We build robot welding cells for small and medium fabrication shops and look after them for ten years. We want a design for the arm in those cells: a floor-standing, six-axis arc welding robot with its torch and a seam scanner.

1. Reach: 1,440 mm from the waist axis to the wrist centre.
2. Payload: 12 kg at the tool face, centre of mass up to 70 mm ahead of the face and 75 mm off its axis.
3. Speed: at least 200°/s on the three main axes and 400°/s on the wrist axes, even when these all move together.
4. Turning: waist at least 300° in all. With the torch fitted, the tool at least 360° about the last axis.
5. The wire tip stays within 0.5 mm of the taught seam.
6. Welding: 250 A at 60% duty. With the wire in the root of a square fillet, the scanner and all of the torch behind its gas nozzle clear both plates by 8 mm.
7. With the torch and its mount off, a free way of at least 38 mm runs through forearm, wrist and tool face, for customers' own lines.
8. Floor fixing: four M16 anchors on a 300 mm square. Tool face: eight M4 on a 63 mm circle, 45 mm bore.
9. Mass: 175 kg at most, with everything that rides on the arm.
10. Supply: our cabinet, 200 V three-phase, 1.5 kW.
11. Shop air of 5 to 40 °C, dust, spatter and splashes: IP54.
12. ISO 10218-1. The arm holds itself when power fails, has mechanical end stops on the main axes, and halts if the torch is knocked.
13. Our fitters change the back-up battery and the main cable set with the robot bolted down.
14. Volume: 1,000 a year.

The maker should be an ordinary machine builder: sheet metal, machining, gear cutting, grinding, welding, printing and electronics assembly, with suppliers for castings, forgings, mouldings, extrusions, heat treatment, coating and catalogue drives.

---

**What the arm must hold**

1. *The load cases.* The payload's centre lies 170 mm ahead of the bend axis and 75 mm aside, so 186 mm away: 12 × 9.81 × 0.186 = 21.9 N m on J4 and J5, to which the wrist's own weight adds about 1. J6 sees 12 × 9.81 × 0.075 = 8.8 N m. For the shoulder I estimate 20 kg for the lower arm, 28 for the elbow with its motors and wire feeder, 10 for the forearm and 2 for the wrist. Stretched out level, these and the payload give 59 + 169 + 93 + 26 + 171 = about 520 N m. The elbow sees about 150 N m.

**Reach without a balancer**

2. *Link lengths.* The shoulder stands 155 mm ahead of the waist. The lower arm is 614 mm long, and the forearm runs 640 mm at an offset of 200 mm: 155 + 614 + √(640² + 200²) = 1,440 mm.

3. *A serial arm.* A parallel link would put the elbow motor low down, but its bars limit how far the arm folds. A spring balancer is not needed: 520 N m is within the 780 N m rating of a 121:1 cycloidal reducer, and the 8.3 N m motor gives 8.3 × 121 = 1,004 N m before losses. J3 takes a 105:1 reducer, and with its motor is rated at 265 N m.

4. *A one-sided lower arm.* It hangs to the right of both joints, and the forearm's axis stays in the plane of the waist axis. It is a closed box in cast aluminium. Iron would weigh about 2.7 times as much on the shoulder. The base does not move, so it can be cast iron.

**A slim forearm with a hole through it**

5. *Wrist motors behind the elbow.* A 60 mm motor beside a 43 mm way makes the forearm at least 103 mm wide before any walls. With the motors behind the elbow it narrows to about 73 mm, which matters inside a weldment. The price is two long drive tubes.

6. *Nested tubes.* From inside out: a fixed sleeve, 43 mm bore and 45 outside; the J6 tube, 47 and 50; the J5 tube, 52 and 55. Each gap is 1 mm. Each tube is located by its front bearing and floats at the rear under a wave spring. The J5 bearings stand 472 mm apart, and an aluminium arm 40 °C warmer outgrows steel by 472 × 10×10⁻⁶ × 40 = 0.19 mm.

7. *Hypoid sets in the fork.* A strain wave set for each axis would have less play, but would widen both cheeks. Belts (15:44), spur gears and hypoid sets put both drives in the right cheek. Overall ratios are 81:1 on J5 and 45.5:1 on J6.

| Axis | Needed, static | Rated | Peak | Speed |
|---|---|---|---|---|
| J1 | – | 490 N m | 1,100 | 260°/s |
| J2 | 520 | 780 | 1,500 | 230 |
| J3 | 150 | 265 | 600 | 260 |
| J4 | 23 | 60 | 150 | 470 |
| J5 | 26.5 | 28 | 70 | 403 |
| J6 | 8.8 | 16 | 22 | 700 |

One case sets J5's ratio. With the payload's offset along the bend axis, J6's gears push on the wrist with 8.8 × 20/32 = 5.5 N m. The payload's 12 × 9.81 × 0.17 = 20.0 and about 1 from the wrist come on top. A 60:1 hypoid set would rate J5 at 24 N m, 2.5 short. It has a 70:1 set, bought for the load: 24 × 70/60 = 28 N m, at 470 × 60/70 = 403°/s. The motor gives 0.64 × 81 = 52 N m before losses, and the train must keep 51% of that.

8. *The hub joint.* J5's peak of 70 N m reverses between steel hub and aluminium wrist body. Six M4 screws on a 29 mm radius, at a least preload of 4.4 kN and friction of 0.12, hold 92 N m. That is only 1.3 times the peak. Two 5 mm dowels 56.3 mm apart carry it without friction: 70 / 0.0563 = 1.24 kN each, 63 MPa in shear. Hub and body are reamed together and replaced as a pair.

**Cables across moving joints**

9. *Up through the waist.* J1 has a hollow reducer and a fixed tube with a 46 mm lined way. The harness hangs in a free 512 mm length, so 170° of turn is 332° a metre. Welding current is 250 × √0.6 = 194 A r.m.s.; four 16 mm² leads carry 48 A each and bear twist better than one thick lead.

10. *Torch cable outside.* Led through the wrist, it would have to bend sharply at J5 and step 64 mm aside to the torch. Outside, it hangs from a sprung rod on the elbow and is quickly changed. With the tool, it narrows J4 to ±150°, J5 to ±135° and J6 to ±210°. The hole stays free for the customer.

**Seeing and reaching the root**

11. *Neck and scanner.* The neck bends 22° before the scanner and 28° beside it, so the scanner sits back from the plates. A stay from the torch holder carries the scanner, and nothing hangs on the hot neck. A phenolic adapter insulates the torch from the arm. The bought collision mount opens the stop circuit.

**Stopping**

12. *Brakes and posts.* Each motor has a spring-applied brake. Bonded steel posts with rubber pads stop J1 to J3. At J2 a stalled drive and gravity together push with (1,500 + 520) / 0.157 = 12.9 kN, 24 mm from where the 23 mm section begins: 259 MPa, below the yield of S355. In a crash the post bends and is replaced. At full speed and reach, though, arm and payload, with the masses in 1, bring ½ × 68 kg m² × 4.54² = 700 J to J1's post, and I estimate 200 J more from the motor's rotor and the gears. At its full yield moment of 700 N m the post would bend 900 / 700 = 1.29 rad, or 74°, and could let the lug pass.

**Making**

- Base, turret, lower arm, elbow housing, belt case, forearm, fork and wrist body: sand castings. At 1,000 a year their cores and size do not call for permanent moulds. They have 1.5° of draft and a few millimetres of stock on machined faces. The aluminium is A356-T6.
- Gears: 16MnCr5, turned, hobbed or milled, case hardened, with ground seats. The spur teeth are ground too, so a mesh needs a play of only 0.05 of its module. The bevel teeth are not; shims set their play.
- Hubs, shafts, covers and spacers: turned; bearing seats on the steel shafts are ground.
- Drive tubes: bought hardened and ground, cut to length, drilled, and ground again at both ends.
- Torch holder, scanner case, stay and bracket: milled aluminium.
- Panels, covers of sheet, and the cable and feeder brackets: laser-cut, bent where needed. Gaskets: die-cut foam. Cable rod: bent spring steel. Battery board: etched and assembled.
- Bought: motors, reducers, hypoid sets, bearings, seals, belts, connectors, feeder, torch and optics.

**Assembly and service**

1. Bolt the J1 reducer into the turret and the base to its carrier; close the tray.
2. Fit the J1 motor, J2 reducer, lower arm and J2 motor.
3. Build the elbow with its J3 and J4 reducers and the J4 motor; bolt it to the lower arm and fit the J3 motor.
4. Bolt on the forearm. Slide in the tubes from the front; add pulleys and belts.
5. Build and shim the wrist on the bench and bolt it on. Push the guide sleeve in from behind.
6. Fit belt case, wrist motors and feeder.
7. Feed the harness through the panel window and up the liner, motor ends first. It is changed the same way. The angled plugs of J1 to J3 go through without their housings.
8. Close the panel; set the zeros with gauge pins and a key; fit torch and scanner.

**Check against the brief**

The resized stops asked for in 12 and the thicker elbow housing asked for at the end are still missing from the model below. It isn't released until both are in, the wire tip has passed its test and the other points left open here are settled.

1. Reach: met, 1,440 mm.
2. Payload: within the ratings, but not yet shown for J5. With the centre 75 mm out along the bend axis, J5 needs 26.5 N m against 28 rated; the 24 of a 60:1 set would allow only 10.8 kg. The peak is held to 70. The other axes are within their ratings. As J5's rating is only 6% above the need, the wrist's weight and the train's losses are to be measured before release; if the train keeps less than 51%, J5 needs a stronger motor.
3. Speed: met on motor speed, 230°/s or more on the main axes and 403 or more on the wrist. With J4 and J5 at full speed, J6 falls from 700 to about 509°/s, as its motor must also make up for their motion.
4. Turning: met, 340° at the waist and 420° at the tool. The cable's hang is to be tested.
5. Wire tip within 0.5 mm: missed on paper. I estimate 0.04 mm of play from the J1 gears, 0.05 from J5 and 0.2 from the bevels, 0.29 if these add up, before the spur gears of J4 and J6 and the reducers' own. The spur teeth are ground for this, at some cost; left as hobbed, they would make it 0.41. An arcminute in J1's reducer, common for its kind, adds 1,440 × 0.00029 = 0.42, and more when the torch points outward. As that makes 0.29 + 0.42 = 0.71, and bevels and reducer alone 0.62, the controller must also take up play at reversals. Whether the buyer's cabinet can do so is still to be asked; if not, J1's reducer and the bevels must have less play. The tip is then to be tested.
6. Welding: current still open. The leads carry 194 A r.m.s. on 64 mm², 3 A/mm², but their warming in the sleeve at 40 °C is to be tested. Fillet clearance met, about 10 mm at the scanner shield's thumb screw.
7. Free way: met, 43 mm.
8. Fixings: met, with 18 mm holes for M16 on a 300 mm square, and eight M4 on a 63 mm circle round a 45 mm bore.
9. Mass: met by estimate, 157 kg; to be weighed.
10. Supply: 200 V met; mean power to be tested.
11. Air and IP54: to be tested. Covers have gaskets, gear rooms have seals and the harness has a lipped bush.
12. ISO 10218-1: missed on paper. Brakes, stops and torch switch are provided, but the stops fail at full speed; conformity to be tested. Nor is it shown that the arm holds itself without power: J2's brake needs 520 / 121 = 4.3 N m at the motor, and every brake's torque must be checked against its load. Posts, sockets and lugs must be resized to stop the loaded arm without help from the motors, and over a longer way, as a merely stiffer post would pass the shock on to castings and reducers; this may add mass. The energy at J2 and J3, and the force and way of each stop, have yet to be worked out.
13. Service: met; the battery has its own hatch, and the harness comes out by the panel window. Ten years of use are not proven: the buyer's duty cycle is to be asked for, and the lives of gears, bearings, belts and harness worked out from it.
14. Volume: the processes suit it; not costed.

Weak spots still open: heavy places in the base, turret and lower arm castings that may feed poorly, and thin metal under two holes in the elbow housing. Before release the foundry must work out feeders and chills for the first, and the housing must be thickened under the second. First castings will be cut open there.

design.py (build123d, millimetres) builds the pieces and their assembly, and ends with product, the parts list, where each made piece names the folder of its shop programs. Its other words: bodies: what moves as one, the first standing still; joins: how the copies of a body hold; joints: a tree, each at 0 in the pose drawn; couples: gears, screws, belts and cables; cables: drawn only; order: each copy with the way it comes from, and how far; show: about six seconds of the product at work; stands: false if it is held, hung or bolted down; mounted: what a wall, door or bench holds; yearly: how many are made in a year; spec: the ratings, loads, sizes and flows of such a product; drives: what moves each axis; tools: tool points with their payload; harnesses: wires and cables with their ends, holds and runs, cut to length; tolerances: datums, sizes and fits that matter, by piece. Part 1 of 6:

FILE: design.py
"""Six-axis hollow-wrist arc welding robot, 1,440 mm reach, 12 kg, with torch and seam scanner.

In each link's own frame X points forward, Y to the robot's left and Z up, with all axes at zero.
"""

import math
from collections import namedtuple
from functools import cache

from build123d import *


# ---------------------------------------------------------------- Axes
SHOULDER_X, SHOULDER_Z = 155, 450
ARM_LENGTH, ELBOW_OFFSET, FOREARM_LENGTH, FLANGE_X = 614, 200, 640, 100
POSE = {"J1": 0, "J2": -25, "J3": -14, "J4": -2, "J5": 92, "J6": -30}
LIMITS = {"J1": (-170, 170), "J2": (-90, 155), "J3": (-85, 150), "J4": (-200, 200), "J5": (-150, 150), "J6": (-455, 455)}
PASSAGE, SLEEVE_WALL = 45, 1

# ---------------------------------------------------------------- Shop sizes
DRAFT, STOCK, LEAD = 1.5, 3, 0.5
SLIP, PRESS, TIGHT = 0.04, 0.07, 0.09  # on a diameter
RING_GRIP, SMALL_RING_GRIP, RING_PLAY = 0.008, 0.014, 0.01  # k5 under an inner ring, N7 round a small outer ring, g5 under a clamped one; no bearing is tight on both rings
BACKLASH, BEVEL_BACKLASH = 0.05, 0.025  # of a whole mesh, in modules; spur teeth are ground to theirs, and the bevels are shimmed to theirs at the tightest tooth
PRELOAD, NIP, SHIM = 0.02, 0.3, 0.5  # an inner spacer's shortfall; the gap under a flange that clamps a ring; shims are picked about this size
FLANGE_PRELOAD = PRELOAD / 2  # the fit of the inner rings adds the other half
PITCH = {3: 0.5, 4: 0.7, 5: 0.8, 6: 1, 8: 1.25, 10: 1.5, 12: 1, 34: 1.5, 55: 1}  # fine from M12 on
CLEAR = {3: 3.4, 4: 4.5, 5: 5.5, 6: 6.6, 8: 9, 10: 11}
CAP_HEAD = {3: (5.5, 2.5), 4: (7, 3), 5: (8.5, 4), 6: (10, 5), 8: (13, 6), 10: (16, 8)}  # ISO 4762: head, key
FLAT_HEAD = {3: (6.72, 2), 4: (8.96, 2.5)}  # ISO 10642: head, key

# ---------------------------------------------------------------- Bought units
Servo = namedtuple("Servo", "flange plate pilot pcd screw shaft shaft_length key stator brake encoder_d encoder socket")
LARGE_SERVO = Servo(130, 12, 110, 145, 8, 22, 55, 6, 80, 36, 80, 32, 23)
ELBOW_SERVO = Servo(110, 10, 95, 130, 8, 19, 40, 6, 62, 28, 70, 24, 17)
ROLL_SERVO = Servo(60, 7, 50, 70, 5, 14, 30, 5, 70, 32, 54, 24, 12)
WRIST_SERVO = Servo(60, 7, 50, 70, 5, 11, 45, 4, 50, 32, 54, 24, 12)
SOCKET_LENGTH = 10

# Cycloidal reducers, measured from the carrier's output face
Bolts = namedtuple("Bolts", "pcd count size start", defaults=[0])
Cycloid = namedtuple("Cycloid", "carrier pilot flange flange_from flange_to length bore case_bolts carrier_bolts seal")
J1_REDUCER = Cycloid(130, 176, 222, 29, 47, 68, 58, Bolts(200, 8, 10, 22.5), Bolts(96, 9, 10), 75)  # RV-50C class
J2_REDUCER = Cycloid(128, 160, 189, 26, 42, 74, 36, Bolts(175, 16, 8, 11.25), Bolts(100, 12, 10), 70)  # RV-80N class
J3_REDUCER = Cycloid(100, 130, 159, 24, 38, 65, 32, Bolts(146, 12, 6), Bolts(74, 9, 8), 50)  # RV-42N class
J4_REDUCER = Cycloid(138, 140, 164, 11.5, 21, 51, 71, Bolts(152, 12, 5), Bolts(126, 12, 5, 15), 100)  # strain wave, large bore
FACE_CORD, FACE_GROOVE = 2.5, 1.9  # the O-ring on each output face, inside its bolts
BOLT_RINGS, BOLT_RING_THICK, CARRIER_DOWEL = {J2_REDUCER: (78, 122), J3_REDUCER: (54, 94)}, 4, (8, 16)

# Bearings and seals: bore, outside, width
B6814, B6805, B6711, B6710 = (70, 90, 10), (25, 37, 7), (55, 68, 7), (50, 62, 6)
B71811, B71901, B7201 = (55, 72, 9), (12, 24, 6), (12, 32, 10)  # angular contact, each pair back to back
CROSSED_ROLLER, NEEDLE_CAGE, MIDDLE_CAGE = (70, 86, 8), (6, 9, 10), (6, 9, 8)
J1_SEAL, J4_SEAL, J6_SEAL = (55, 72, 8), (55, 72, 8), (58, 66, 5)
TUBE_SEAL = {"J5": (55, 63, 5), "J6": (50, 58, 4)}  # on each drive tube: they keep the grease of J4 and of the wrist from the belts
WAVE_SPRING, J5_WAVE_SPRING, BORE_SEAL = (57, 61.6, 2), (63.4, 67.6, 2), (47.35, 1.78)  # bore, outside, fitted height; bore, cord

# ---------------------------------------------------------------- Gearing
Spur = namedtuple("Spur", "module teeth start end")
J1_WHEEL_TEETH, J1_PINION_TEETH = Spur(1.5, 102, 0, 16), Spur(1.5, 30, 0, 18)
J4_WHEEL_TEETH, J4_PINION_TEETH = Spur(1, 113, 0, 10), Spur(1, 47, 0, 12)
TUBE_TEETH, IDLER_TEETH = Spur(1, 66, 4, 13), Spur(1, 24, 4, 13.5)
SHAFT_TEETH = {"J5": Spur(1, 26, 3, 12), "J6": Spur(1, 32, 16, 25)}  # the J6 pinion lies 3 further out, so each clears the other's ring
J1_WHEEL_BOLTS, J4_WHEEL_BOLTS, J4_WHEEL_GRIP = Bolts(90, 6, 5), Bolts(80, 6, 4), 5.8
BEVEL_MODULE, BEVEL_FACE, BEVEL_PINION_TEETH, BEVEL_RING_TEETH = 2, 6, 20, 32
BEVEL_ADDENDUM, BEVEL_DEDENDUM = 1.6, 2  # stub teeth
BELT_WIDTH, BELT_BACK = 9, 1.5  # HTD 5M
TUBE_PULLEY_TEETH, MOTOR_PULLEY_TEETH = 44, 15
TUBE_PULLEY_D, MOTOR_PULLEY_D, GROOVE_WIDTH, GROOVE_DEPTH = 68.9, 22.7, 3.3, 2.2
PULLEY_HUB, PULLEY_LENGTH, PULLEY_SCREW_Z, DOG_D = 8, 19, 4.5, 2.5
RATIO = {"J1": 32.54, "J2": 121, "J3": 105, "J4": 30, "J5": 70, "J6": 20}  # of the bought sets

# ---------------------------------------------------------------- Hard stops
# A post of mild structural steel is bonded deep in a boss and meets a cast lug squarely. A stalled drive stresses it to 275 MPa at most.
# In a crash its thinner free end bends, at 720 N m, before the socket yields; it is then warmed, drawn and replaced
STOP_D, STOP_SUNK, STOP_FREE_D, STOP_FREE, STOP_PAD_D, STOP_PAD_LENGTH = 25, 52, 23, 34, 32, 30
STOP_MARGIN = 1  # degrees from an axis's limit to the pad
J1_LUG_HALF, J1_LUG_TIP, J2_LUG_TOP, J2_LUG_TIP = 15, 226, SHOULDER_Z - 22, -15
J2_STOP_R, J3_STOP_R = 157, 107

# ---------------------------------------------------------------- Zero references
# With an axis at zero, a gauge pin passes through reamed holes in both its links (J1, J2, J3, J5), or a gauge key drops into a notch in each (J4, J6)
ZERO_PIN, WRIST_ZERO_PIN, ZERO_KEY, ZERO_KEY_DEPTH = 6, 4, 5, 4
J1_ZERO_X, J2_ZERO_XZ, J3_ZERO_XZ, J5_ZERO_X, J6_ZERO_ANGLE = -172, (-17, 124), (42, 91), -32, 112.5

# ---------------------------------------------------------------- Base
BASE_SQUARE, FOOT_HEIGHT, ANCHOR_SQUARE, ANCHOR_D, JACK_SPAN = 340, 20, 300, 18, 250
DRUM_R, BASE_HEIGHT, BASE_WALL = 160, 169, 8
DECK_UNDER, DECK_TOP, J1_Z = 106, 122, 125
PANEL_X, BOX_HALF, BOX_HEIGHT = -240, 145, 124
PANEL_SIZE, PANEL_Z, WINDOW_SIZE = (272, 110, 4), 63, (240, 88)
TRAY_Z, TRAY_THICK = 8, 3
GASKET, GASKET_GAP = 2, 1.4  # closed-cell EPDM foam, free and fitted
SOCKET_Y, HATCH_Y = (24, 76), -34
SIGNAL_UV, GAS_UV, WELD_UV, WELD_HOLE = (80, 23), (108, 23), (88, -19), 31
EARTH_X, EARTH_Y, EARTH_Z, PANEL_STUD_UV = -185, (11, -11, -33, 33), 90, (-109, -22)  # one screw each for the supply's earth, lower arm, tray and panel
GALLERY_Z, GUIDE_TUBE_FOOT, GUIDE_TUBE_SEAT, CABLE_HOLE, LINER_COLLAR = J1_Z - 2, J1_Z - 12, 58, 54, 2
DRAIN_XY, DRAIN_UV, DRAIN_UNION, DRAIN_HOSE = (-5, 33), (-109, 23), 14, 8
SOCKET_HOLES, SOCKET_CUTOUT = (32, 83), (35, 60)  # bulkhead housing, size 10B
HATCH_SIZE, HATCH_OPENING, HATCH_SCREWS = (56, 94, 2), (46, 72), (36, 82)
BOARD_SIZE, BOARD_HOLES, BOARD_STANDOFF, CELL_HOLDER = (42, 68, 1.6), [(4, 29.5), (4, -29.5)], 8, (-10.5, 25)

# ---------------------------------------------------------------- Turret
TURRET_UNDER, TURRET_DECK, TURRET_LIP_R = J1_Z + J1_REDUCER.flange_to, 264, 172
J1_MOTOR_ANGLE, J1_MOTOR_Z, GEAR_ROOM_TOP = 135, 256, 226
SHOULDER_R, SHOULDER_THICK, HOOD_R, HOOD_WALL, CROWN_LUG = 118, 28, 108, 12, 40
J2_Y, J2_MOTOR_Y = -44, 52

# ---------------------------------------------------------------- Lower arm
ARM_PARTING, LOWER_HUB_R, UPPER_HUB_R = -54, 112, 91
ARM_WAIST = [(68, 190), (60, 462)]  # half depth, height
ARM_OUTER = [(-66, -130, 0), (-66, 0, 60), (-112, 135, 120), (-130, 250, 400), (-134, 535, 30), (-110, 585, 40), (-110, 730, 0)]  # y, z, radius
ARM_INNER = [(-32, -130, 0), (-32, 150, 400), (-46, 330, 400), (-46, 730, 0)]
CORE_HOLE_D, CORE_HOLE_Z = 46, (255, 385)
ARM_CLAMP_X, ARM_CLAMP_Y, ARM_CLAMP_Z = -16, -128, (275, 420)
ARM_EARTH = (24, -134.5, 345)
ARM_PADS = [(53, -124, 177), (47, -136, 505)]
J2_BUFFERS, J3_BUFFERS = [(J2_STOP_R, 0)], [(J3_STOP_R, 165), (J3_STOP_R, 206.5)]  # radius, angle from the arm's line
J2_BUFFER_Y, J3_BUFFER_Y = -20, -62
J3_Y = -84

# ---------------------------------------------------------------- Elbow housing and belt case
ELBOW_R, ROLL_R, ROLL_REAR, ROLL_FRONT, ROLL_WALL = 84, 90, 12, 95, 12
J3_MOTOR_Y, J4_X, J4_MOTOR_ANGLE = 56, 99, -52
CASE_ANGLE, CASE_DEPTH, CASE_FLOOR, SLIDE_SIZE, SLIDE_SLOTS = 60, 52, 41, (96, 68, 6), 39
BELT_MOTORS = {"J5": (74.65, 36.5), "J6": (74.65, -36.5)}  # centres for a 320 belt
CASE_OUTLINE = [(-60, 27, 12), (-60, -17, 12), (42, -76, 30), (124, -76, 24), (124, 76, 24), (60, 76, 30)]
CASE_SCREWS, CASE_DOWELS = [(-49, 2), (48, -64), (52, 63)], [(-47, 19), (30, -58)]
BELT_WINDOW_AT, BELT_WINDOW, BELT_COVER, BELT_COVER_SCREWS = (121, 0, 20), (90, 24), (116, 36, 2), (106, 22)

# ---------------------------------------------------------------- Forearm and fork
# Rows: x, right side, left side, half height right and left, corner radius right and left
FOREARM_ROWS = [(106, -55, 55, 55, 55, 53, 53), (135, -50, 50, 50, 50, 48, 48), (180, -44.5, 44.5, 44.5, 44.5, 43, 43),
                (240, -40, 40, 40, 40, 38.5, 38.5), (300, -37.5, 37.5, 37.5, 37.5, 36, 36), (360, -37, 36.5, 36.5, 36.5, 35, 35),
                (410, -37, 36, 36, 36, 34.5, 34.5), (452, -42, 36, 34, 37, 32, 35), (484, -60, 36, 27, 40, 23, 34)]
FORK_ROWS = [(-152, -94, 48, 41, 56, 21, 47), (-108, -93, 54, 42, 52, 18, 39), (-58, -92, 64, 50, 43, 11, 18),
             (-20, -92, 66, 54.7, 37.6, 8.2, 10.6), (0, -92, 66, 55, 37, 8, 10)]
FOREARM_FLANGE_R, FORK_REAR, FORK_FLOOR, FORK_THROAT, FORK_SLOT = 85, -149, -119, -108, 45.5
FORK_FLANGE, FORK_SCREW, FORK_FRONT_SCREWS, FORK_GRIP = 11, (-44, 38), (32, 79), 34.5  # y and z of the upper screw from behind; the four from the front
FORK_PILOT, FORK_DOWEL = (74, 3), (42.5, 0)
SHAFT_NUT, SHAFT_KEY, LOCK_RING_D, LOCK_RING_THREAD, LOCK_RING_LENGTH = 6, (4, 20), 34, 6, 9.5
SHAFT_Z, SHAFT_BEARING_X, PINION_WAY = 19, -49.5, 18  # hypoid offset
RIGHT_CHEEK, LEFT_CHEEK, CHEEK_SHOULDER, CHEEK_BORE = 89, 62, 48.5, 87
RIGHT_COVER_BOLTS, LEFT_COVER_BOLTS = Bolts(95, 8, 3, 0), Bolts(49, 4, 3, 45)

# ---------------------------------------------------------------- Wrist
WRIST_R, WRIST_FRONT, EAR_R, EAR_Y, EAR_GAP = 43.5, 86, 37, 42.5, (-22, 24)
HUB_SCREW_R, HUB_SCREW_ANGLES, HUB_FACE = 29, range(50, 311, 52), 56.4
HUB_DOWEL, HUB_DOWEL_ANGLES = (5, 22), (76, -76)  # they carry J5's torque from hub to body, between the screws and clear of the bevel room
RING_BOLTS, TRUNNION_BOLTS, RETAINER_BOLTS = Bolts(40, 6, 4, 24), Bolts(14, 3, 4), Bolts(79.5, 6, 3, 30)
RING_DOWELS, RING_DOWEL_LENGTH = Bolts(RING_BOLTS.pcd, 3, 5, 54), 10  # they carry J5's peak at 60 MPa of shear
TOOL_BOLTS, TOOL_DOWEL_ANGLE = Bolts(63, 8, 4), 67.5
J6_BEARING_X, BEVEL_RING_END, WRIST_PORT_X = (47, 73), 40, 36

# ---------------------------------------------------------------- Tool, in the flange's frame
ADAPTER_THICK, MOUNT_D, MOUNT_END, HOLDER_X, HOLDER_THICK = 12, 84, 42, 72, 22
MOUNT_BOLTS, HOLDER_BOLTS = Bolts(70, 4, 5, 22.5), Bolts(22, 3, 5)
TORCH_Y, TORCH_BODY_D, TORCH_SHANK_D, TORCH_REAR = -64, 40, 24, 30
NECK_BEND, NECK_BEND_X, NECK_BEND_R = 22, 160, 50
# Behind the scanner the neck bends on to 50 degrees; with the wire in the root of a square fillet, scanner and tool stand 10 clear of both plates
NOZZLE_BEND, NOZZLE_BEND_X, NOZZLE_BEND_R, TORCH_TIP = 28, 286, 40, 85
SCANNER_X, SCANNER_Y, SCANNER_Z = 191, -79, 20  # top face, middle and back, beyond the neck's bend
SCANNER_SIZE, SCANNER_WALL, SCANNER_LID = (120, 176, 46), 4, 3
SCANNER_LID_SCREWS = [(x, y) for x in (-54, 54) for y in (-82, 82)]
SCANNER_OPTICS_Y, SCANNER_OPTICS_Z, SCANNER_SOCKET_Y = (-58, 0, 58), 19, -68
BRACKET_THICK, BRACKET_SCREWS_Y = 10, (-36, 58)
SHIELD_THICK, SHIELD_GAP = 1.5, 3
STAY_SECTION, STAY_OFFSET, STAY_SCREWS, STAY_DOWELS, STAY_DOWEL = (40, 20), -40, [(-7, -3), (7, -3)], [(-15, -3), (15, -3)], (4, 12)

# ---------------------------------------------------------------- Brackets and harness clamps
Strip = namedtuple("Strip", "path width thick radius")  # centre line in X and Z; inside radius
TURRET_SHELF = Strip([(0, 2.5), (40, 2.5), (40, 56.5), (110, 56.5)], 150, 5, 5)
LEAD_BRACKET = Strip([(0, 2.5), (31, 2.5), (31, 87.5), (58, 87.5)], 60, 5, 5)
FEEDER_BRACKET = Strip([(0, 2.5), (62.5, 2.5), (62.5, 67.5), (256, 67.5)], 80, 5, 8)
FEEDER_PAD_Z, FEEDER_SIZE = 292, (180, 100, 66)
ROD_D, ROD_HOLDER, ROD_HOLDER_SCREWS, ROD_PINCH = 8, (20, 52, 24), [(0, 14), (0, 27)], [(-9.5, 6.5), (-9.5, 17.5)]
ROD_PATH = [(32, 37, 30), (308, 63, 110), (144, 0, 0)]  # straight, then bend and its radius
Clamp = namedtuple("Clamp", "bore height span")
TRUNK_CLAMP, ARM_CLAMP, LEAD_CLAMP = Clamp(28, 20, 44), Clamp(25, 18, 41), Clamp(10, 11, 24)


# ================================================================ Frames and places
FORE, AFT, LEFT, RIGHT, UP, DOWN = (1, 0, 0), (-1, 0, 0), (0, 1, 0), (0, -1, 0), (0, 0, 1), (0, 0, -1)


def on(at, way, spin=0):
    """A frame at a point, with its Z along way."""
    across = LEFT if abs(Vector(way).X) > 0.99 else FORE
    return Plane(at, x_dir=across, z_dir=way).location * Rot(0, 0, spin)


def spot(frame, *point):
    return tuple((frame * Pos(*point)).position)


def heading(frame, way=UP):
    return tuple(Vector(spot(frame, *way)) - frame.position)


def polar(radius, angle):
    return radius * math.cos(math.radians(angle)), radius * math.sin(math.radians(angle))


def circle_of(bolts, z=0, frame=Location()):
    return [spot(frame, *polar(bolts.pcd / 2, bolts.start + 360 * k / bolts.count), z) for k in range(bolts.count)]


def corners_of(width, height):
    return [(-width / 2, -height / 2), (width / 2, -height / 2), (width / 2, height / 2), (-width / 2, height / 2)]


def shifted(points, u, v=0):
    return [(x + u, y + v) for x, y in points]


def rounded_corners(width, height, radius, u=0, v=0):
    return [(*p, radius) for p in shifted(corners_of(width, height), u, v)]


def flat_holes(points, z):
    return [(*p, z) for p in points]


def motor_bolts(servo):
    return Bolts(servo.pcd, 4, servo.screw, 45)


def carrier_dowel(unit):
    """Midway between the first two bolts."""
    return polar(unit.carrier_bolts.pcd / 2, 180 / unit.carrier_bolts.count)


def centres(first, second):
    return first.module * (first.teeth + second.teeth) / 2


def meshing(driver, phase, toward, driven):
    """The turn that brings a gear into mesh with a driver that stands at phase."""
    return toward + 180 + 180 / driven.teeth + (toward - phase) * driver.teeth / driven.teeth


BASE = Rot(0, 0, -90)
TURRET = BASE * Rot(0, 0, POSE["J1"])
ARM = TURRET * Pos(SHOULDER_X, 0, SHOULDER_Z) * Rot(0, POSE["J2"], 0)
ELBOW = ARM * Pos(0, 0, ARM_LENGTH) * Rot(0, -POSE["J3"], 0)
FOREARM = ELBOW * Pos(0, 0, ELBOW_OFFSET) * Rot(POSE["J4"], 0, 0)
FORK = FOREARM * Pos(FOREARM_LENGTH, 0, 0)
WRIST = FORK * Rot(0, POSE["J5"], 0)
FLANGE = WRIST * Pos(FLANGE_X, 0, 0) * Rot(POSE["J6"], 0, 0)

# In base and turret
J1_UNIT = Pos(0, 0, J1_Z)
J1_MOTOR_XY = polar(centres(J1_WHEEL_TEETH, J1_PINION_TEETH), J1_MOTOR_ANGLE)
J1_MOTOR = on((*J1_MOTOR_XY, J1_MOTOR_Z), DOWN, 45)
J2_CASE = on((SHOULDER_X, J2_Y, SHOULDER_Z), LEFT)
J2_MOTOR = on((SHOULDER_X, J2_MOTOR_Y, SHOULDER_Z), RIGHT)
PANEL = Plane((PANEL_X, 0, PANEL_Z), x_dir=RIGHT, z_dir=AFT).location
SHELF_SEAT, LEAD_SEAT = on((2, -109, J1_MOTOR_Z), UP, 180), on((42, 138, J1_MOTOR_Z), UP, 180)
SHELF_SCREWS, LEAD_SCREWS = [(15, -49), (15, 17)], [(10, 18), (10, 0)]
BASE_CLAMP = on((-132, 0, TRAY_Z), UP)
SHELF_CLAMPS = [on((86, -48, 59), UP, 30), on((70, 39, 59), UP)]
LEAD_CLAMP_SEAT = on((46, 0, 90), UP)
EARTH_STUD = (-150, -78, TRAY_Z)
EARTH_SCREWS = [(EARTH_X, y, EARTH_Z) for y in EARTH_Y]
DRAIN = on((*DRAIN_XY, DECK_UNDER + 1), DOWN, -155)
# In the lower arm
J2_CARRIER, J3_CARRIER = on((0, J2_Y, 0), LEFT), on((0, J3_Y, ARM_LENGTH), LEFT)
ARM_CLAMPS = [on((ARM_CLAMP_X, ARM_CLAMP_Y, z), RIGHT, 90) for z in ARM_CLAMP_Z]
HUB_POSTS, POST_LENGTH = on((0, -94, 88), RIGHT, 90), 45
ARM_BUFFERS = [(polar(r, a)[1], y, z + polar(r, a)[0]) for y, z, some in ((J2_BUFFER_Y, 0, J2_BUFFERS), (J3_BUFFER_Y, ARM_LENGTH, J3_BUFFERS)) for r, a in some]
# In the elbow
J3_CASE, J3_MOTOR = on((0, J3_Y, 0), LEFT), on((0, J3_MOTOR_Y, 0), RIGHT)
ROLL_AXIS = on((0, 0, ELBOW_OFFSET), FORE)
J4_CASE = on((J4_X, 0, ELBOW_OFFSET), AFT)
J4_PINION_AXIS = ROLL_AXIS * Pos(*polar(centres(J4_WHEEL_TEETH, J4_PINION_TEETH), J4_MOTOR_ANGLE))
J4_MOTOR = J4_PINION_AXIS * Pos(0, 0, ROLL_REAR) * Rot(0, 0, J4_MOTOR_ANGLE - 90)
CASE = on((ROLL_REAR, 0, ELBOW_OFFSET), AFT, -CASE_ANGLE)
BELT_HATCH = on(BELT_WINDOW_AT, FORE)
FEEDER_SEAT = on((88, 14, FEEDER_PAD_Z), UP, 180)
FEEDER_FOOT_SCREWS = [(x, y) for x in (13, 25) for y in (-26, 14)]
ROD_FOOT = Pos(76, -62, FEEDER_PAD_Z)
ROD_SEAT = ROD_FOOT * Rot(0, 0, 6)
FEEDER_AT, FEEDER_SCREWS = (180, -6, 70), corners_of(120, 40)
ELBOW_CLAMP, RISER_CLAMP = on((54, -ROLL_R - 2, ELBOW_OFFSET), RIGHT, 90), on((60, 0, 37.5), AFT)
# In forearm, fork and wrist
J4_OUTPUT = on((J4_X, 0, 0), AFT)
ALONG = on((0, 0, 0), FORE)
SHAFT_R = {axis: centres(TUBE_TEETH, IDLER_TEETH) + centres(IDLER_TEETH, spur) for axis, spur in SHAFT_TEETH.items()}
TRAIN_ANGLE = {axis: 180 - side * math.degrees(math.asin(SHAFT_Z / SHAFT_R[axis])) for axis, side in (("J5", 1), ("J6", -1))}
IDLER_YZ = {axis: polar(centres(TUBE_TEETH, IDLER_TEETH), angle) for axis, angle in TRAIN_ANGLE.items()}
SHAFT_YZ = {axis: polar(SHAFT_R[axis], angle) for axis, angle in TRAIN_ANGLE.items()}
FORK_SCREW_YZ = [(FORK_SCREW[0], side * FORK_SCREW[1]) for side in (1, -1)]
TO_RIGHT, TO_LEFT = on((0, 0, 0), RIGHT), on((0, 0, 0), LEFT)
SWAN_NECK = Pos(0, 0, NECK_BEND_X) * Rot(NECK_BEND, 0, 0) * Pos(0, 0, -NECK_BEND_X)
SCANNER = SWAN_NECK * ALONG.inverse() * Pos(SCANNER_X + SCANNER_SIZE[0] / 2, SCANNER_Y, SCANNER_Z)
NOZZLE = Pos(0, 0, NOZZLE_BEND_X) * Rot(NOZZLE_BEND, 0, 0)
HOLDER_BACK, BRACKET_BACK = Pos(0, 0, HOLDER_X), SWAN_NECK * Pos(0, 0, SCANNER_X - BRACKET_THICK)
STAY_FOOT = Pos(TORCH_Y, STAY_OFFSET, HOLDER_X + HOLDER_THICK)
STAY_LENGTH = -(BRACKET_BACK.inverse() * STAY_FOOT).position.Z / math.cos(math.radians(NECK_BEND))
STAY_HEAD = STAY_FOOT * Pos(0, 0, STAY_LENGTH) * Rot(NECK_BEND, 0, 0)
STAY = STAY_FOOT * Plane((STAY_SECTION[0] / 2, 0, 0), x_dir=UP, z_dir=AFT).location


# ================================================================ Sketches and features
def rounded(corners):
    """Each corner (u, v, radius) as its arc's start, middle and end; a sharp corner is one point."""
    arcs = []
    for k, corner in enumerate(corners):
        here = Vector(corner[:2])
        if len(corner) < 3 or not corner[2]:
            arcs.append([here])
            continue
        back, ahead = ((Vector(corners[(k + step) % len(corners)][:2]) - here).normalized() for step in (-1, 1))
        half = math.acos(back.dot(ahead)) / 2
        run, sag = corner[2] / math.tan(half), corner[2] / math.sin(half) - corner[2]
        arcs.append([here + back * run, here + (back + ahead).normalized() * sag, here + ahead * run])
    return arcs


def outline(plane, corners):
    """A sketch of a polygon with rounded corners."""
    arcs = rounded(corners)
    with BuildSketch(plane) as sketch:
        with BuildLine():
            for arc, following in zip(arcs, arcs[1:] + arcs[:1]):
                if len(arc) == 3:
                    ThreePointArc(*arc)
                if (following[0] - arc[-1]).length > 1e-6:
                    Line(arc[-1], following[0])
        make_face()
    return sketch.sketch


def wrapped(plane, wheels):
    """A sketch of a band laid anticlockwise round circles (u, v, radius); it passes inside those with a negative radius."""
    normals = []
    for (u, v, r), (u2, v2, r2) in zip(wheels, wheels[1:] + wheels[:1]):
        normals.append(math.degrees(math.atan2(v2 - v, u2 - u) - math.acos((r - r2) / math.hypot(u2 - u, v2 - v))))
    arcs = []
    for k, (u, v, r) in enumerate(wheels):
        sweep = (normals[k] - normals[k - 1]) % 360 - (360 if r < 0 else 0)
        arcs.append([Vector(u, v) + Vector(polar(r, normals[k - 1] + sweep * part)) for part in (0, 0.5, 1)])
    with BuildSketch(plane) as sketch:
        with BuildLine():
            for wheel, arc, following in zip(wheels, arcs, arcs[1:] + arcs[:1]):
                if wheel[2]:
                    ThreePointArc(*arc)
                Line(arc[-1], following[0])
        make_face()
    return sketch.sketch


def side_plane(y):
    return Plane.XZ.offset(-y)


def spin(corners, frame=Location(), mode=Mode.ADD):
    """Revolves corners (radius, z) about the frame's Z."""
    revolve(outline(Plane(frame * Plane.XZ.location), corners), Axis(frame.position, heading(frame)), mode=mode)


def disc(d, start, end, frame=Location(), mode=Mode.ADD):
    with Locations(frame * Pos(0, 0, (start + end) / 2)):
        Cylinder(d / 2, abs(end - start), mode=mode)


def slab(sketch, way, depth, edge=0):
    """A drafted extrusion from the parting, with its far edge rounded."""
    with BuildPart() as part:
        plane = Plane(sketch.faces()[0].center(), z_dir=way)
        face = sketch.faces()[0]
        extrude(face if face.normal_at().dot(plane.z_dir) > 0 else -face, depth, taper=DRAFT)
        if edge:
            fillet(part.faces().sort_by(Axis((0, 0, 0), way))[-1].edges(), edge)
    return part.part


def boss(at, way, d, height, edge=3, mode=Mode.ADD):
    """A round drafted pad whose top lies at a point."""
    spin([(0, -height), (d / 2 + height / 20, -height), (d / 2, 0, edge), (0, 0)], on(at, way), mode)


def blend(part, radius):
    """Rounds the inside corners of a casting as far as it is built."""
    solid, normals = part.part.solid(), {}
    for face in solid.faces():
        for edge in face.edges():
            normals.setdefault(edge, []).append(face.normal_at(edge @ 0.5))
    corners = [edge for edge, pair in normals.items() if pair[0].get_angle(pair[-1]) > 15 and solid.is_inside(edge @ 0.5 + (pair[0] - pair[-1]).normalized() / 5)]
    add(solid.fillet(radius, corners), mode=Mode.REPLACE)


def ridged(plane, low, high, half, length):
    """A prism between low and high along the plane's X, whose ends fall away from the parting by the draft."""
    fall = half * math.tan(math.radians(DRAFT))
    with BuildPart() as part:
        extrude(outline(plane, [(low, 0), (low + fall, -half), (high - fall, -half), (high, 0), (high - fall, half), (low + fall, half)]), length, both=True)
    return part.part


def stop_lug(axis, angle, side, corners):
    """A sketch on the parting. Its corners run out along the radius on which the post stands, at an angle from the upright, and back from the pad."""
    (out_z, out_x), (back_z, back_x) = polar(1, angle), polar(1, angle + 90 * side)
    return outline(side_plane(0), [(axis[0] + out * out_x + (back + STOP_PAD_D / 2) * back_x, axis[1] + out * out_z + (back + STOP_PAD_D / 2) * back_z, r) for out, back, r in corners])


Cut = namedtuple("Cut", "kind name way spots d depth more", defaults=[0])


def faced(name, way, at, d, height=12):
    """An open machined face."""
    return Cut("face", name, way, [tuple(Vector(at) + Vector(way) * height)], d, height)


def spigot(name, way, foot, d, across=200, height=12):
    """An open face round a standing pilot."""
    return Cut("spigot", name, way, [tuple(Vector(foot) + Vector(way) * height)], across, height, d)


def seal_groove(name, way, mouth, bore):
    """For an O-ring in a face: squeezed by a quarter, it fills three quarters."""
    return Cut("groove", name, way, [mouth], bore + 6.8, FACE_GROOVE, bore)


def recess(name, way, floors, d, height):
    """Round clearances and spot faces, given by their floors."""
    return Cut("recess", name, way, [tuple(Vector(at) + Vector(way) * height) for at in floors], d, height)


def seat(name, way, mouth, d, depth, lead=LEAD):
    """An H7 bore with a lead-in."""
    return Cut("seat", name, way, [mouth], d, depth, lead)


def pocket(name, way, sketch, height):
    """sketch gives the pocket's floor."""
    return Cut("pocket", name, way, [], 0, height, sketch)


def drilled(name, way, mouths, d, depth, countersink=0):
    return Cut("drill", name, way, mouths, d, depth, max(countersink - d, 0) / 2)


def counterbored(name, way, floors, d, height):
    return recess(name, way, floors, d, height)._replace(kind="counterbore")


def back_faced(name, way, centres, d, width):
    """Screw seats under a flange, cut by a disc that reaches round it."""
    return Cut("back face", name, way, centres, d, width)


def reamed(name, way, mouths, d, depth):
    return Cut("ream", name, way, mouths, d, depth, 0.3)


def tapped(name, way, mouths, size, depth, drill_depth=0):
    return Cut("tap", name, way, mouths, size, depth, drill_depth or depth + 3 * PITCH[size])


def stop_sockets(way, mouths):
    return [counterbored("Buffer faces", way, mouths, STOP_PAD_D + 3, 18), *[seat("Stop sockets", way, at, STOP_D, STOP_SUNK) for at in mouths]]


def zero_notch(way, inner, outer, depth):
    """A keyway between the centres of its two ends."""
    return Cut("notch", "Zero notch", way, [inner, outer], ZERO_KEY, depth)


def cutter(cut):
    """What a cut takes away."""
    if cut.kind == "pocket":
        return [Solid.extrude(face, Vector(cut.way) * cut.depth) for face in cut.more().faces()]
    if cut.kind == "notch":
        inner, outer = map(Vector, cut.spots)
        with BuildSketch(Plane((inner + outer) / 2, x_dir=outer - inner, z_dir=cut.way)) as slot:
            SlotCenterToCenter((outer - inner).length, cut.d)
        return [Solid.extrude(slot.sketch.face(), Vector(cut.way) * -cut.depth)]
    r, hollow = cut.d / 2, cut.more / 2 * (cut.kind in ("spigot", "groove"))
    if hollow:
        wall = [(r, 0), (r, -cut.depth)]
    elif cut.kind == "tap":
        core = r - PITCH[cut.d] / 2
        wall = [(r, 0), (r, -cut.depth), (core, -cut.depth), (core, -cut.more)]
    else:
        wall = [(r + cut.more, 0), (r, -cut.more), (r, -cut.depth)][not cut.more:]
    if cut.kind == "ream":
        wall += [(r - 0.1, -cut.depth), (r - 0.1, -cut.depth - 1)]
    point = r * math.tan(math.radians(20)) * (cut.kind == "ream")
    with BuildPart() as tool:
        spin([(hollow, 0), *wall, (hollow, wall[-1][1] - point)])
    return [tool.part.solid().moved(on(at, cut.way)) for at in cut.spots]


def machine(cuts):
    for cut in cuts:
        add(cutter(cut), mode=Mode.SUBTRACT)


Turned = namedtuple("Turned", "outside bore start lead grooves", defaults=[(), 0, LEAD, ()])  # steps: diameter, where it ends


def contour(turned, inside=False):
    """Radius and z along the outside or the bore, with a chamfer on every standing corner; a step with a third entry is a cone from that diameter."""
    steps, out = (turned.bore, -1) if inside else (turned.outside, 1)
    if not steps:
        return [(0, turned.start), (0, turned.outside[-1][1])]
    points, z = [], turned.start
    for k, (d, end, *cone) in enumerate(steps):
        before = out * (d - steps[k - 1][0]) / 2 if k else math.inf
        after = out * (d - steps[k + 1][-1 if len(steps[k + 1]) > 2 else 0]) / 2 if k + 1 < len(steps) else math.inf
        first, last = (0 if cone else min(turned.lead, max(step, 0) / 2) for step in (before, after))
        points += [((cone or [d])[0] / 2 - out * first, z)] + [(d / 2, z + first)] * bool(first)
        points += [(d / 2, end - last)] * bool(last) + [(d / 2 - out * last, end)]
        z = end
    return [p for k, p in enumerate(points) if not k or p != points[k - 1]]


def turn(turned):
    spin(contour(turned) + contour(turned, inside=True)[::-1])
    for root, top, start, width in turned.grooves:
        spin([(root / 2, start), (top / 2, start), (top / 2, start + width), (root / 2, start + width)], mode=Mode.SUBTRACT)


def gap_flank(module, teeth, radii, backlash=BACKLASH):
    """Points of one flank of a tooth gap that lies on +X: 20 degree involute. Each flank of a mesh gives a quarter of its backlash."""
    pitch_r, pressure = module * teeth / 2, math.radians(20)
    points = []
    for radius in radii:
        roll = math.acos(min(pitch_r * math.cos(pressure) / radius, 1))
        angle = math.pi / 2 / teeth + backlash * module / 4 / pitch_r + math.tan(roll) - roll - math.tan(pressure) + pressure
        points.append(polar(radius, math.degrees(angle)))
    return points


def gap_sketch(plane, flank):
    other = [(u, -v) for u, v in flank]
    with BuildSketch(plane) as sketch:
        with BuildLine():
            for side in (flank, other):
                ThreePointArc(*side[-3:])
            Polyline(*flank[-3::-1], *other[:-2])
            Polyline(flank[-1], (flank[-1][0] + 1, 0), other[-1])
        make_face()
    return sketch.sketch


def cut_teeth(spur):
    pitch_r = spur.module * spur.teeth / 2
    root, tip, base = pitch_r - 1.25 * spur.module, pitch_r + 1.05 * spur.module, pitch_r * math.cos(math.radians(20))
    foot = max(root, base)
    radii = [root] * (base > root) + [foot, foot + 0.4 * (tip - foot), tip]
    gap = gap_sketch(Plane.XY.offset(spur.start), gap_flank(spur.module, spur.teeth, radii)).face()
    extrude([gap.rotate(Axis.Z, 360 * (k + 0.5) / spur.teeth) for k in range(spur.teeth)], spur.end - spur.start, UP, mode=Mode.SUBTRACT)


def keyway_to(servo):
    """DIN 6885 hub depth, from the axis."""
    return servo.shaft / 2 + servo.key / 2 - 0.2


def cut_keyway(servo, start, end):
    with Locations((0, 0, start)):
        Box(keyway_to(servo), servo.key + SLIP, end - start, align=(Align.MIN, Align.CENTER, Align.MIN), mode=Mode.SUBTRACT)


def fold(strip):
    """A strip with square bends."""
    path, half = [Vector(p) for p in strip.path], strip.thick / 2
    ways = [(b - a).normalized() for a, b in zip(path, path[1:])]
    normals = [Vector(-way.Y, way.X) for way in ways]
    sides = []
    for side in (1, -1):
        bends = [(*tuple(p + (m + n) * side * half)[:2], strip.radius + (0 if a.cross(b).Z * side > 0 else strip.thick))
                 for p, a, b, m, n in zip(path[1:], ways, ways[1:], normals, normals[1:])]
        sides.append([tuple(path[0] + normals[0] * side * half)[:2], *bends, tuple(path[-1] + normals[-1] * side * half)[:2]])
    extrude(outline(Plane.XZ, sides[0] + sides[1][::-1]), strip.width / 2, both=True)


def clamp_screws(clamp, frame, z=0):
    return [spot(frame, 0, side * clamp.span / 2, z) for side in (1, -1)]


# ================================================================ Base
def box_outline(plane, inset):
    half = [(-90, 112 - inset, 12), (-178 - inset / 2, 112 - inset, 20), (-206 - inset / 2, BOX_HALF - inset, 14), (PANEL_X - 5 + 2 * inset, BOX_HALF - inset, 7)]
    return outline(plane, half + [(x, -y, r) for x, y, r in half[::-1]])


def tray_outline(plane, inset=0):
    return wrapped(plane, [(0, 0, DRUM_R - inset), (-123, 123, -12 - inset), (-177, 123, -12 - inset), (-212, 129, 12 - inset), (-222, 129, 12 - inset),
                           (-222, -129, 12 - inset), (-212, -129, 12 - inset), (-177, -123, -12 - inset), (-123, -123, -12 - inset)])


TRAY_SEAT = TRAY_Z + GASKET_GAP
TRAY_SCREWS = [(*polar(DRUM_R - 9, angle), TRAY_SEAT) for angle in (0, 60, 125, -125, -60)] + [(-185, side * 104, TRAY_SEAT) for side in (1, -1)]
PANEL_SCREWS = [(u, v) for u in (-128, 0, 128) for v in (-49, 49)]
BASE_BUFFER, BUFFER_BOSS_TOP = (-205, 0, 166), 168
BASE_CUTS = [
    faced("Underside", DOWN, (-35, 0, 0), 600),
    pocket("Tray recess", DOWN, lambda: tray_outline(Plane.XY.offset(TRAY_SEAT)), TRAY_SEAT),
    recess("Bolt face", DOWN, [(0, 0, DECK_UNDER + 1)], 118, 4),
    faced("Carrier boss", UP, (0, 0, J1_Z + 2), 190),
    seat("Carrier seat", UP, (0, 0, J1_Z + 2), J1_REDUCER.carrier, 2),
    recess("Cable hole", UP, [(0, 0, DECK_UNDER - 3)], CABLE_HOLE, J1_Z - DECK_UNDER + 3),
    # New grease comes in over the gears and drives the old down through the reducer and its bore, into this gallery and out by a hose to the panel
    recess("Grease gallery", UP, [(0, 0, GALLERY_Z)], J1_REDUCER.seal - 3, J1_Z - GALLERY_Z),
    tapped("Grease outlet", DOWN, [spot(DRAIN)], 6, 7, GALLERY_Z - DECK_UNDER),
    seat("Guide tube seat", UP, (0, 0, GALLERY_Z), GUIDE_TUBE_SEAT, GALLERY_Z - GUIDE_TUBE_FOOT + LINER_COLLAR),
    seal_groove("Carrier O-ring", UP, (0, 0, J1_Z), J1_REDUCER.seal),
    faced("Panel face", AFT, (PANEL_X, 0, PANEL_Z), 340),
    pocket("Panel window", AFT, lambda: outline(Plane(PANEL * Pos(0, 0, -15)), [(*c, 11) for c in corners_of(*WINDOW_SIZE)]), 15),
    drilled("Anchor holes", DOWN, [(*c, 0) for c in corners_of(ANCHOR_SQUARE, ANCHOR_SQUARE)], ANCHOR_D, FOOT_HEIGHT + 3),
    counterbored("Anchor faces", UP, [(*c, FOOT_HEIGHT) for c in corners_of(ANCHOR_SQUARE, ANCHOR_SQUARE)], 32, 4),
    tapped("Jacking holes", DOWN, [(*c, 0) for c in corners_of(JACK_SPAN, ANCHOR_SQUARE)], 10, FOOT_HEIGHT + 5),
    drilled("Carrier bolts", UP, circle_of(J1_REDUCER.carrier_bolts, J1_Z), CLEAR[10], 20),
    tapped("Tray screws", DOWN, TRAY_SCREWS, 4, 9),
    tapped("Panel screws", AFT, [spot(PANEL, *p) for p in PANEL_SCREWS], 5, 10, 11.5),
    counterbored("Earth faces", AFT, EARTH_SCREWS, 25, 4),  # left bare of paint, and open below for the lugs
    tapped("Earth screws", AFT, EARTH_SCREWS, 6, 14),
    *stop_sockets(UP, [BASE_BUFFER]),
    reamed("J1 zero", UP, [(J1_ZERO_X, 0, BUFFER_BOSS_TOP)], ZERO_PIN, 12),
]


@cache
def base_body():
    with BuildPart() as part:
        parting = Plane.XY.offset(-STOCK)
        edge = BASE_SQUARE / 2
        foot = [(edge - 30, 87, 10), (edge, 102, 10), (edge, edge, 14), (102, edge, 10), (87, edge - 30, 10)]
        feet = [(*tuple(Vector(x, y).rotate(Axis.Z, 90 * k))[:2], r) for k in range(4) for x, y, r in foot]
        spin([(0, -STOCK), (DRUM_R + 5, -STOCK), (DRUM_R, BASE_HEIGHT, 3), (0, BASE_HEIGHT)])
        add([slab(outline(parting, feet), UP, STOCK + FOOT_HEIGHT + 2, 3), slab(box_outline(parting, 0), UP, STOCK + BOX_HEIGHT, 3)])
        blend(part, 8)
        lug = wrapped(Plane.XY.offset(BOX_HEIGHT - 6), [(*BASE_BUFFER[:2], 28), (-146, -44, 5), (-146, 44, 5)])
        add(slab(lug, UP, BUFFER_BOSS_TOP - BOX_HEIGHT + 6, 3))
        blend(part, 5)
        # The reducer's well
        inner = DRUM_R - BASE_WALL
        spin([(0, J1_Z + 5), (74, J1_Z + 5, 2), (78, DECK_TOP, 4), (inner - 2, DECK_TOP, 5), (inner, BASE_HEIGHT + 1), (0, BASE_HEIGHT + 1)], mode=Mode.SUBTRACT)
    return part.part


@cache
def base_room():
    """The cable room under the deck, with a rib for each tray screw and a bar under its roof for the earth screws."""
    inner = DRUM_R - BASE_WALL
    with BuildPart() as part:
        spin([(0, -STOCK), (inner + 4, -STOCK), (inner + 1, DECK_UNDER, 6), (64, DECK_UNDER), (60, DECK_UNDER - 2), (0, DECK_UNDER - 2)])
        add(slab(box_outline(Plane.XY.offset(-STOCK), BASE_WALL), UP, STOCK + DECK_UNDER + 4, 3))
        for x, y, _ in TRAY_SCREWS:
            boss((x, y, TRAY_Z - STOCK), DOWN, 12, DECK_UNDER + 2, 1, Mode.SUBTRACT)
        add(slab(outline(Plane.XY.offset(DECK_UNDER + 6), rounded_corners(24, 94, 6, EARTH_X + 9)), DOWN, DECK_UNDER + 17 - EARTH_Z, 2), mode=Mode.SUBTRACT)
    return part.part


@cache
def base_casting():
    with BuildPart() as part:
        add(base_body())
        add(base_room(), mode=Mode.SUBTRACT)
    return part.part


def make_base():
    with BuildPart() as part:
        add(base_casting())
        machine(BASE_CUTS)
    return part.part


# ================================================================ Turret
def motor_pilot(name, motor, servo, wall):
    """Bored from the reducer's side, in line with its seat; the motor's side has only the lead-in."""
    return [seat(name, RIGHT, spot(motor, 0, 0, wall), servo.pilot, wall, 0), seat(f"{name} mouth", LEFT, spot(motor), servo.pilot + 0.4, 0.8)]


J2_FACE = J2_Y + J2_REDUCER.flange_to
# Each grease room has an inlet and then a vent; J1's vent only lets the air out at the first filling
TURRET_PORTS = [((SHOULDER_X + side * 73, J2_MOTOR_Y, SHOULDER_Z), LEFT) for side in (1, -1)] + [((*p, J1_MOTOR_Z), UP) for p in ((24, -70), (22, -48))]
TURRET_CUTS = [
    faced("Underside", DOWN, (0, 0, TURRET_UNDER), 400),
    seat("J1 reducer seat", DOWN, (0, 0, TURRET_UNDER), J1_REDUCER.pilot, 23, 1),
    recess("Gear room", DOWN, [(0, 0, GEAR_ROOM_TOP)], 110, 6),
    seat("Centre gear bearing", DOWN, (0, 0, GEAR_ROOM_TOP), B6814[1], B6814[2]),
    recess("Bearing relief", DOWN, [(0, 0, GEAR_ROOM_TOP + 11)], 83, 1),
    seat("Tube seal", DOWN, (0, 0, GEAR_ROOM_TOP + 11), J1_SEAL[1], J1_SEAL[2] + 1),
    recess("Tube hole", DOWN, [(0, 0, TURRET_DECK + 1)], 60, 20),
    pocket("J1 motor face", UP, lambda: outline(Plane(on(spot(J1_MOTOR), UP, J1_MOTOR_ANGLE)), rounded_corners(LARGE_SERVO.flange + 33, LARGE_SERVO.flange + 3, 11, 15)), 12),
    pocket("Shelf seat", UP, lambda: outline(Plane.XY.offset(J1_MOTOR_Z), rounded_corners(88, 164, 11, -8, -111)), 12),
    pocket("Lead bracket seat", UP, lambda: outline(Plane.XY.offset(J1_MOTOR_Z), rounded_corners(48, 76, 11, 26, 142)), 12),
    seat("J1 motor pilot", UP, spot(J1_MOTOR), LARGE_SERVO.pilot, 5),
    recess("Pinion hole", UP, [(*J1_MOTOR_XY, GEAR_ROOM_TOP - 10)], 54, 35),
    recess("J2 face", RIGHT, [(SHOULDER_X, J2_FACE, SHOULDER_Z)], 236, 6),
    seat("J2 reducer seat", RIGHT, (SHOULDER_X, J2_FACE, SHOULDER_Z), J2_REDUCER.pilot, 33, 1),
    recess("J2 motor face", LEFT, [spot(J2_MOTOR)], 176, 6),
    *motor_pilot("J2 motor pilot", J2_MOTOR, LARGE_SERVO, 25),
    tapped("J1 case bolts", DOWN, circle_of(J1_REDUCER.case_bolts, TURRET_UNDER), 10, 20),
    tapped("J1 motor screws", UP, circle_of(motor_bolts(LARGE_SERVO), 0, J1_MOTOR), 8, 16),
    tapped("J2 case bolts", RIGHT, circle_of(J2_REDUCER.case_bolts, J2_REDUCER.flange_to, J2_CASE), 8, 17),
    tapped("J2 motor screws", LEFT, circle_of(motor_bolts(LARGE_SERVO), 0, J2_MOTOR), 8, 15, 17),
    tapped("Bracket screws", UP, [spot(SHELF_SEAT, *p) for p in SHELF_SCREWS] + [spot(LEAD_SEAT, *p) for p in LEAD_SCREWS], 6, 11),
    reamed("J1 zero", DOWN, [(J1_ZERO_X, 0, TURRET_UNDER)], ZERO_PIN, 21),
    reamed("J2 zero", RIGHT, [(SHOULDER_X + J2_ZERO_XZ[0], 0, SHOULDER_Z + J2_ZERO_XZ[1])], ZERO_PIN, CROWN_LUG + 1),
    *[tapped("Grease way", way, [at], 6, 8, depth) for (at, way), depth in zip(TURRET_PORTS, (23, 23, 35, 35))],
]


def upright_outline(y, radius, toe, floor):
    """The shoulder disc and its flanks down to the drum."""
    return wrapped(side_plane(y), [(SHOULDER_X, SHOULDER_Z, radius), (SHOULDER_X - radius + 10, floor + 10, 10), (toe - 10, floor + 10, 10)])

@cache
def turret_body():
    with BuildPart() as hood:
        loft([upright_outline(20, HOOD_R, 142, 236), upright_outline(110, HOOD_R - 4, 104, 238)])
        extrude(outline(Plane.YZ, [(0, 220), (104, 220), (104, 280, 40), (62, 400, 120), (76, 570), (0, 570)]), 400, both=True, mode=Mode.INTERSECT)
    with BuildPart() as niche:  # for the J2 motor
        loft([upright_outline(J2_MOTOR_Y + STOCK, HOOD_R - HOOD_WALL - 4, 126, 268), upright_outline(112, HOOD_R - HOOD_WALL - 2, 128, 266)])
        fillet(niche.faces().sort_by(Axis.Y)[0].edges(), 4)
    with BuildPart() as haunch:  # where the upright's flat side runs into the deck
        add(slab(upright_outline(0, SHOULDER_R, 150, 236), RIGHT, 22))
        extrude(outline(Plane.YZ, [(0, 320), (-1.5, TURRET_DECK, 18), (-24, TURRET_DECK - 2), (-24, 250), (0, 250)]), 400, both=True, mode=Mode.INTERSECT)
    with BuildPart() as heel:  # its left corner is cut back, to leave a spindle's way down to the J1 motor's face
        flank, thick = SHOULDER_X - SHOULDER_R, SHOULDER_THICK - 2
        corners = [(flank + 12, SHOULDER_Z), (flank + 3, SHOULDER_Z), (flank - 1, J2_LUG_TOP, 10), (J2_LUG_TIP, J2_LUG_TOP, 4), (J2_LUG_TIP, J2_LUG_TOP - 24, 10), (flank + 12, J2_LUG_TOP - 80)]
        add(slab(outline(side_plane(0), corners), LEFT, thick, 3))
        extrude(outline(Plane.XY, [(J2_LUG_TIP - 5, 0), (J2_LUG_TIP + thick, thick + 5), (J2_LUG_TIP - 5, thick + 5)]), SHOULDER_Z, UP, mode=Mode.SUBTRACT)
    with BuildPart() as part:
        # Drum with its lip and the swelling under the J1 motor
        extrude(wrapped(Plane.XY.offset(TURRET_UNDER - 8), [(0, 0, DRUM_R), (*J1_MOTOR_XY, 86)]), 110)
        spin([(0, TURRET_UNDER - 8), (TURRET_LIP_R, TURRET_UNDER - 8), (TURRET_LIP_R, TURRET_UNDER + 12, 5), (DRUM_R - 4, TURRET_UNDER + 26), (0, TURRET_UNDER + 26)])
        add(ridged(Plane.ZY, TURRET_UNDER - 5.5, TURRET_DECK, 200, 200), mode=Mode.INTERSECT)
        blend(part, 8)
        fillet([edge for edge in part.edges() if edge.bounding_box().min.Z > TURRET_DECK - 8 and abs(edge.center().Y) > 1], 6)
        add(slab(upright_outline(0, SHOULDER_R, 150, 236), LEFT, SHOULDER_THICK, 7))
        add(haunch.part)
        boss((SHOULDER_X, J2_FACE - STOCK, SHOULDER_Z), RIGHT, 2 * LOWER_HUB_R, 6, 1)
        add(hood.part)
        add(niche.part, mode=Mode.SUBTRACT)
        # Stop lugs of J1, in front, and J2, behind and under the shoulder
        nose = outline(side_plane(0), [(150, 178), (J1_LUG_TIP, 188, 6), (J1_LUG_TIP, 218, 10), (150, TURRET_DECK - 8)])
        add([slab(nose, way, J1_LUG_HALF, 3) for way in (LEFT, RIGHT)])
        add(heel.part)
        chin = [(J2_STOP_R - 30, 0, 0), (J2_STOP_R + 14, 0, 5), (J2_STOP_R + 8, 62, 0), (J2_STOP_R - 30, 62, 0)]
        add(slab(stop_lug((SHOULDER_X, SHOULDER_Z), LIMITS["J2"][1] + STOP_MARGIN, 1, chin), LEFT, SHOULDER_THICK - 9, 3))
        # Tab for J1's zero pin
        tab = outline(side_plane(0), [(-152, TURRET_UNDER - 4), (J1_ZERO_X - 10, TURRET_UNDER - 4, 3), (J1_ZERO_X - 10, TURRET_UNDER + 19, 4), (-152, TURRET_UNDER + 19)])
        add([slab(tab, way, 11, 2) for way in (LEFT, RIGHT)])
        # Rib on the hood's brow
        brow = polar(HOOD_R - 2, 41)
        boss((SHOULDER_X + brow[0], 64, SHOULDER_Z + brow[1]), LEFT, 16, 44, 4)
        # Lug on the crown, for J2's zero pin
        add(slab(outline(side_plane(0), [(SHOULDER_X - 52, SHOULDER_Z + 95), (SHOULDER_X + 22, SHOULDER_Z + 95), (SHOULDER_X + 6, SHOULDER_Z + 134, 8), (SHOULDER_X - 40, SHOULDER_Z + 134, 8)]), LEFT, CROWN_LUG, 4))
    return part.part


def turret_gear_room():
    """Cored from below: reducer, gears, and a lightening pocket round them"""
    with BuildPart() as part:
        under = TURRET_UNDER - 10
        spin([(0, under), (85, under), (85, GEAR_ROOM_TOP + 1, 5), (57, GEAR_ROOM_TOP + 1), (53, GEAR_ROOM_TOP - STOCK), (33, GEAR_ROOM_TOP - STOCK, 3), (26, TURRET_DECK + 2), (0, TURRET_DECK + 2)])
        extrude(wrapped(Plane.XY.offset(197), [(0, 0, 44), (*J1_MOTOR_XY, 29)]), 26)
        for start, end in ((J1_MOTOR_ANGLE + 28, 353), (7, J1_MOTOR_ANGLE - 28)):  # a rib stays behind the stop lug
            section = outline(Plane(Rot(0, 0, start) * Plane.XZ.location), [(114, under), (148, under), (148, 244, 8), (114, 244, 8)])
            revolve(section, Axis.Z, end - start)
    return part.part


@cache
def turret_casting():
    with BuildPart() as part:
        add(turret_body())
        add(turret_gear_room(), mode=Mode.SUBTRACT)
        add(turret_shoulder_room(), mode=Mode.SUBTRACT)
    return part.part


def turret_shoulder_room():
    with BuildPart() as part:
        spin([(0, -8), (77, -8), (76, 28, 4), (52, 28, 3), (52, J2_MOTOR_Y + 6), (0, J2_MOTOR_Y + 6)], on((SHOULDER_X, 0, SHOULDER_Z), LEFT))
    return part.part


def make_turret():
    with BuildPart() as part:
        add(turret_casting())
        machine(TURRET_CUTS)
    return part.part


# ================================================================ Lower arm
J3_FACE = J3_Y + J3_REDUCER.flange_to
HUB_FLOOR, J2_BOSS_Y, J3_TAB_HALF = 16, J2_BUFFER_Y + 2, 7
CORE_PLUGS = [(0, y, z) for y, z in zip((-45, -49), CORE_HOLE_Z)]
LOWER_ARM_CUTS = [
    faced("J2 skirt", LEFT, (0, J2_FACE - 2, 0), 240),
    recess("J2 flange room", LEFT, [(0, J2_Y + 14, 0)], J2_REDUCER.flange + 6, 26),
    recess("J2 case room", LEFT, [(0, J2_Y + 2, 0)], J2_REDUCER.pilot + 6, 12),
    seat("J2 carrier seat", LEFT, (0, J2_Y + 2, 0), J2_REDUCER.carrier, 2),
    recess("J3 skirt", LEFT, [(0, J3_FACE - 2, ARM_LENGTH)], 186, 4),
    recess("J3 flange room", LEFT, [(0, J3_Y + 15, ARM_LENGTH)], J3_REDUCER.flange + 4, 21),
    recess("J3 case room", LEFT, [(0, J3_Y + 2, ARM_LENGTH)], J3_REDUCER.pilot + 6, 13),
    seat("J3 carrier seat", LEFT, (0, J3_Y + 2, ARM_LENGTH), J3_REDUCER.carrier, 2),
    *[cut for unit, carrier in ((J2_REDUCER, J2_CARRIER), (J3_REDUCER, J3_CARRIER)) for cut in (
        seal_groove("Carrier O-ring", LEFT, spot(carrier), unit.seal), reamed("Carrier dowel", LEFT, [spot(carrier, *carrier_dowel(unit))], CARRIER_DOWEL[0] - 0.02, CARRIER_DOWEL[1] / 2))],
    *[cut for at in CORE_PLUGS for cut in (recess("Plug face", LEFT, [at], CORE_HOLE_D + 10, 9), seat("Core hole", LEFT, at, CORE_HOLE_D, 14))],
    recess("J2 bolt face", RIGHT, [(0, J2_Y - HUB_FLOOR, 0)], 124, 32),
    recess("J3 bolt face", RIGHT, [(0, J3_Y - HUB_FLOOR, ARM_LENGTH)], 96, 24),
    counterbored("Clamp faces", RIGHT, [spot(place) for place in ARM_CLAMPS], 56, 8),
    counterbored("Post faces", RIGHT, [spot(HUB_POSTS)], 54, 16),
    counterbored("Earth face", RIGHT, [ARM_EARTH], 20, 4),  # left bare of paint
    drilled("J2 carrier bolts", LEFT, circle_of(J2_REDUCER.carrier_bolts, 0, J2_CARRIER), CLEAR[10], HUB_FLOOR + 1),
    drilled("J3 carrier bolts", LEFT, circle_of(J3_REDUCER.carrier_bolts, 0, J3_CARRIER), CLEAR[8], HUB_FLOOR + 1),
    tapped("Clamp screws", RIGHT, [at for place in [*ARM_CLAMPS, HUB_POSTS] for at in clamp_screws(ARM_CLAMP, place)], 5, 14),
    tapped("Earth screw", RIGHT, [ARM_EARTH], 6, 18),
    *stop_sockets(LEFT, ARM_BUFFERS),
    reamed("J2 zero", LEFT, [(J2_ZERO_XZ[0], J2_BOSS_Y, J2_ZERO_XZ[1])], ZERO_PIN, 12),
    reamed("J3 zero", LEFT, [(J3_ZERO_XZ[0], ARM_PARTING + J3_TAB_HALF, ARM_LENGTH + J3_ZERO_XZ[1])], ZERO_PIN, 2 * J3_TAB_HALF + 1),
    tapped("Accessory holes", RIGHT, [(10, -133, z - 12) for z in CORE_HOLE_Z], 8, 20),  # for a user's cable guides
]
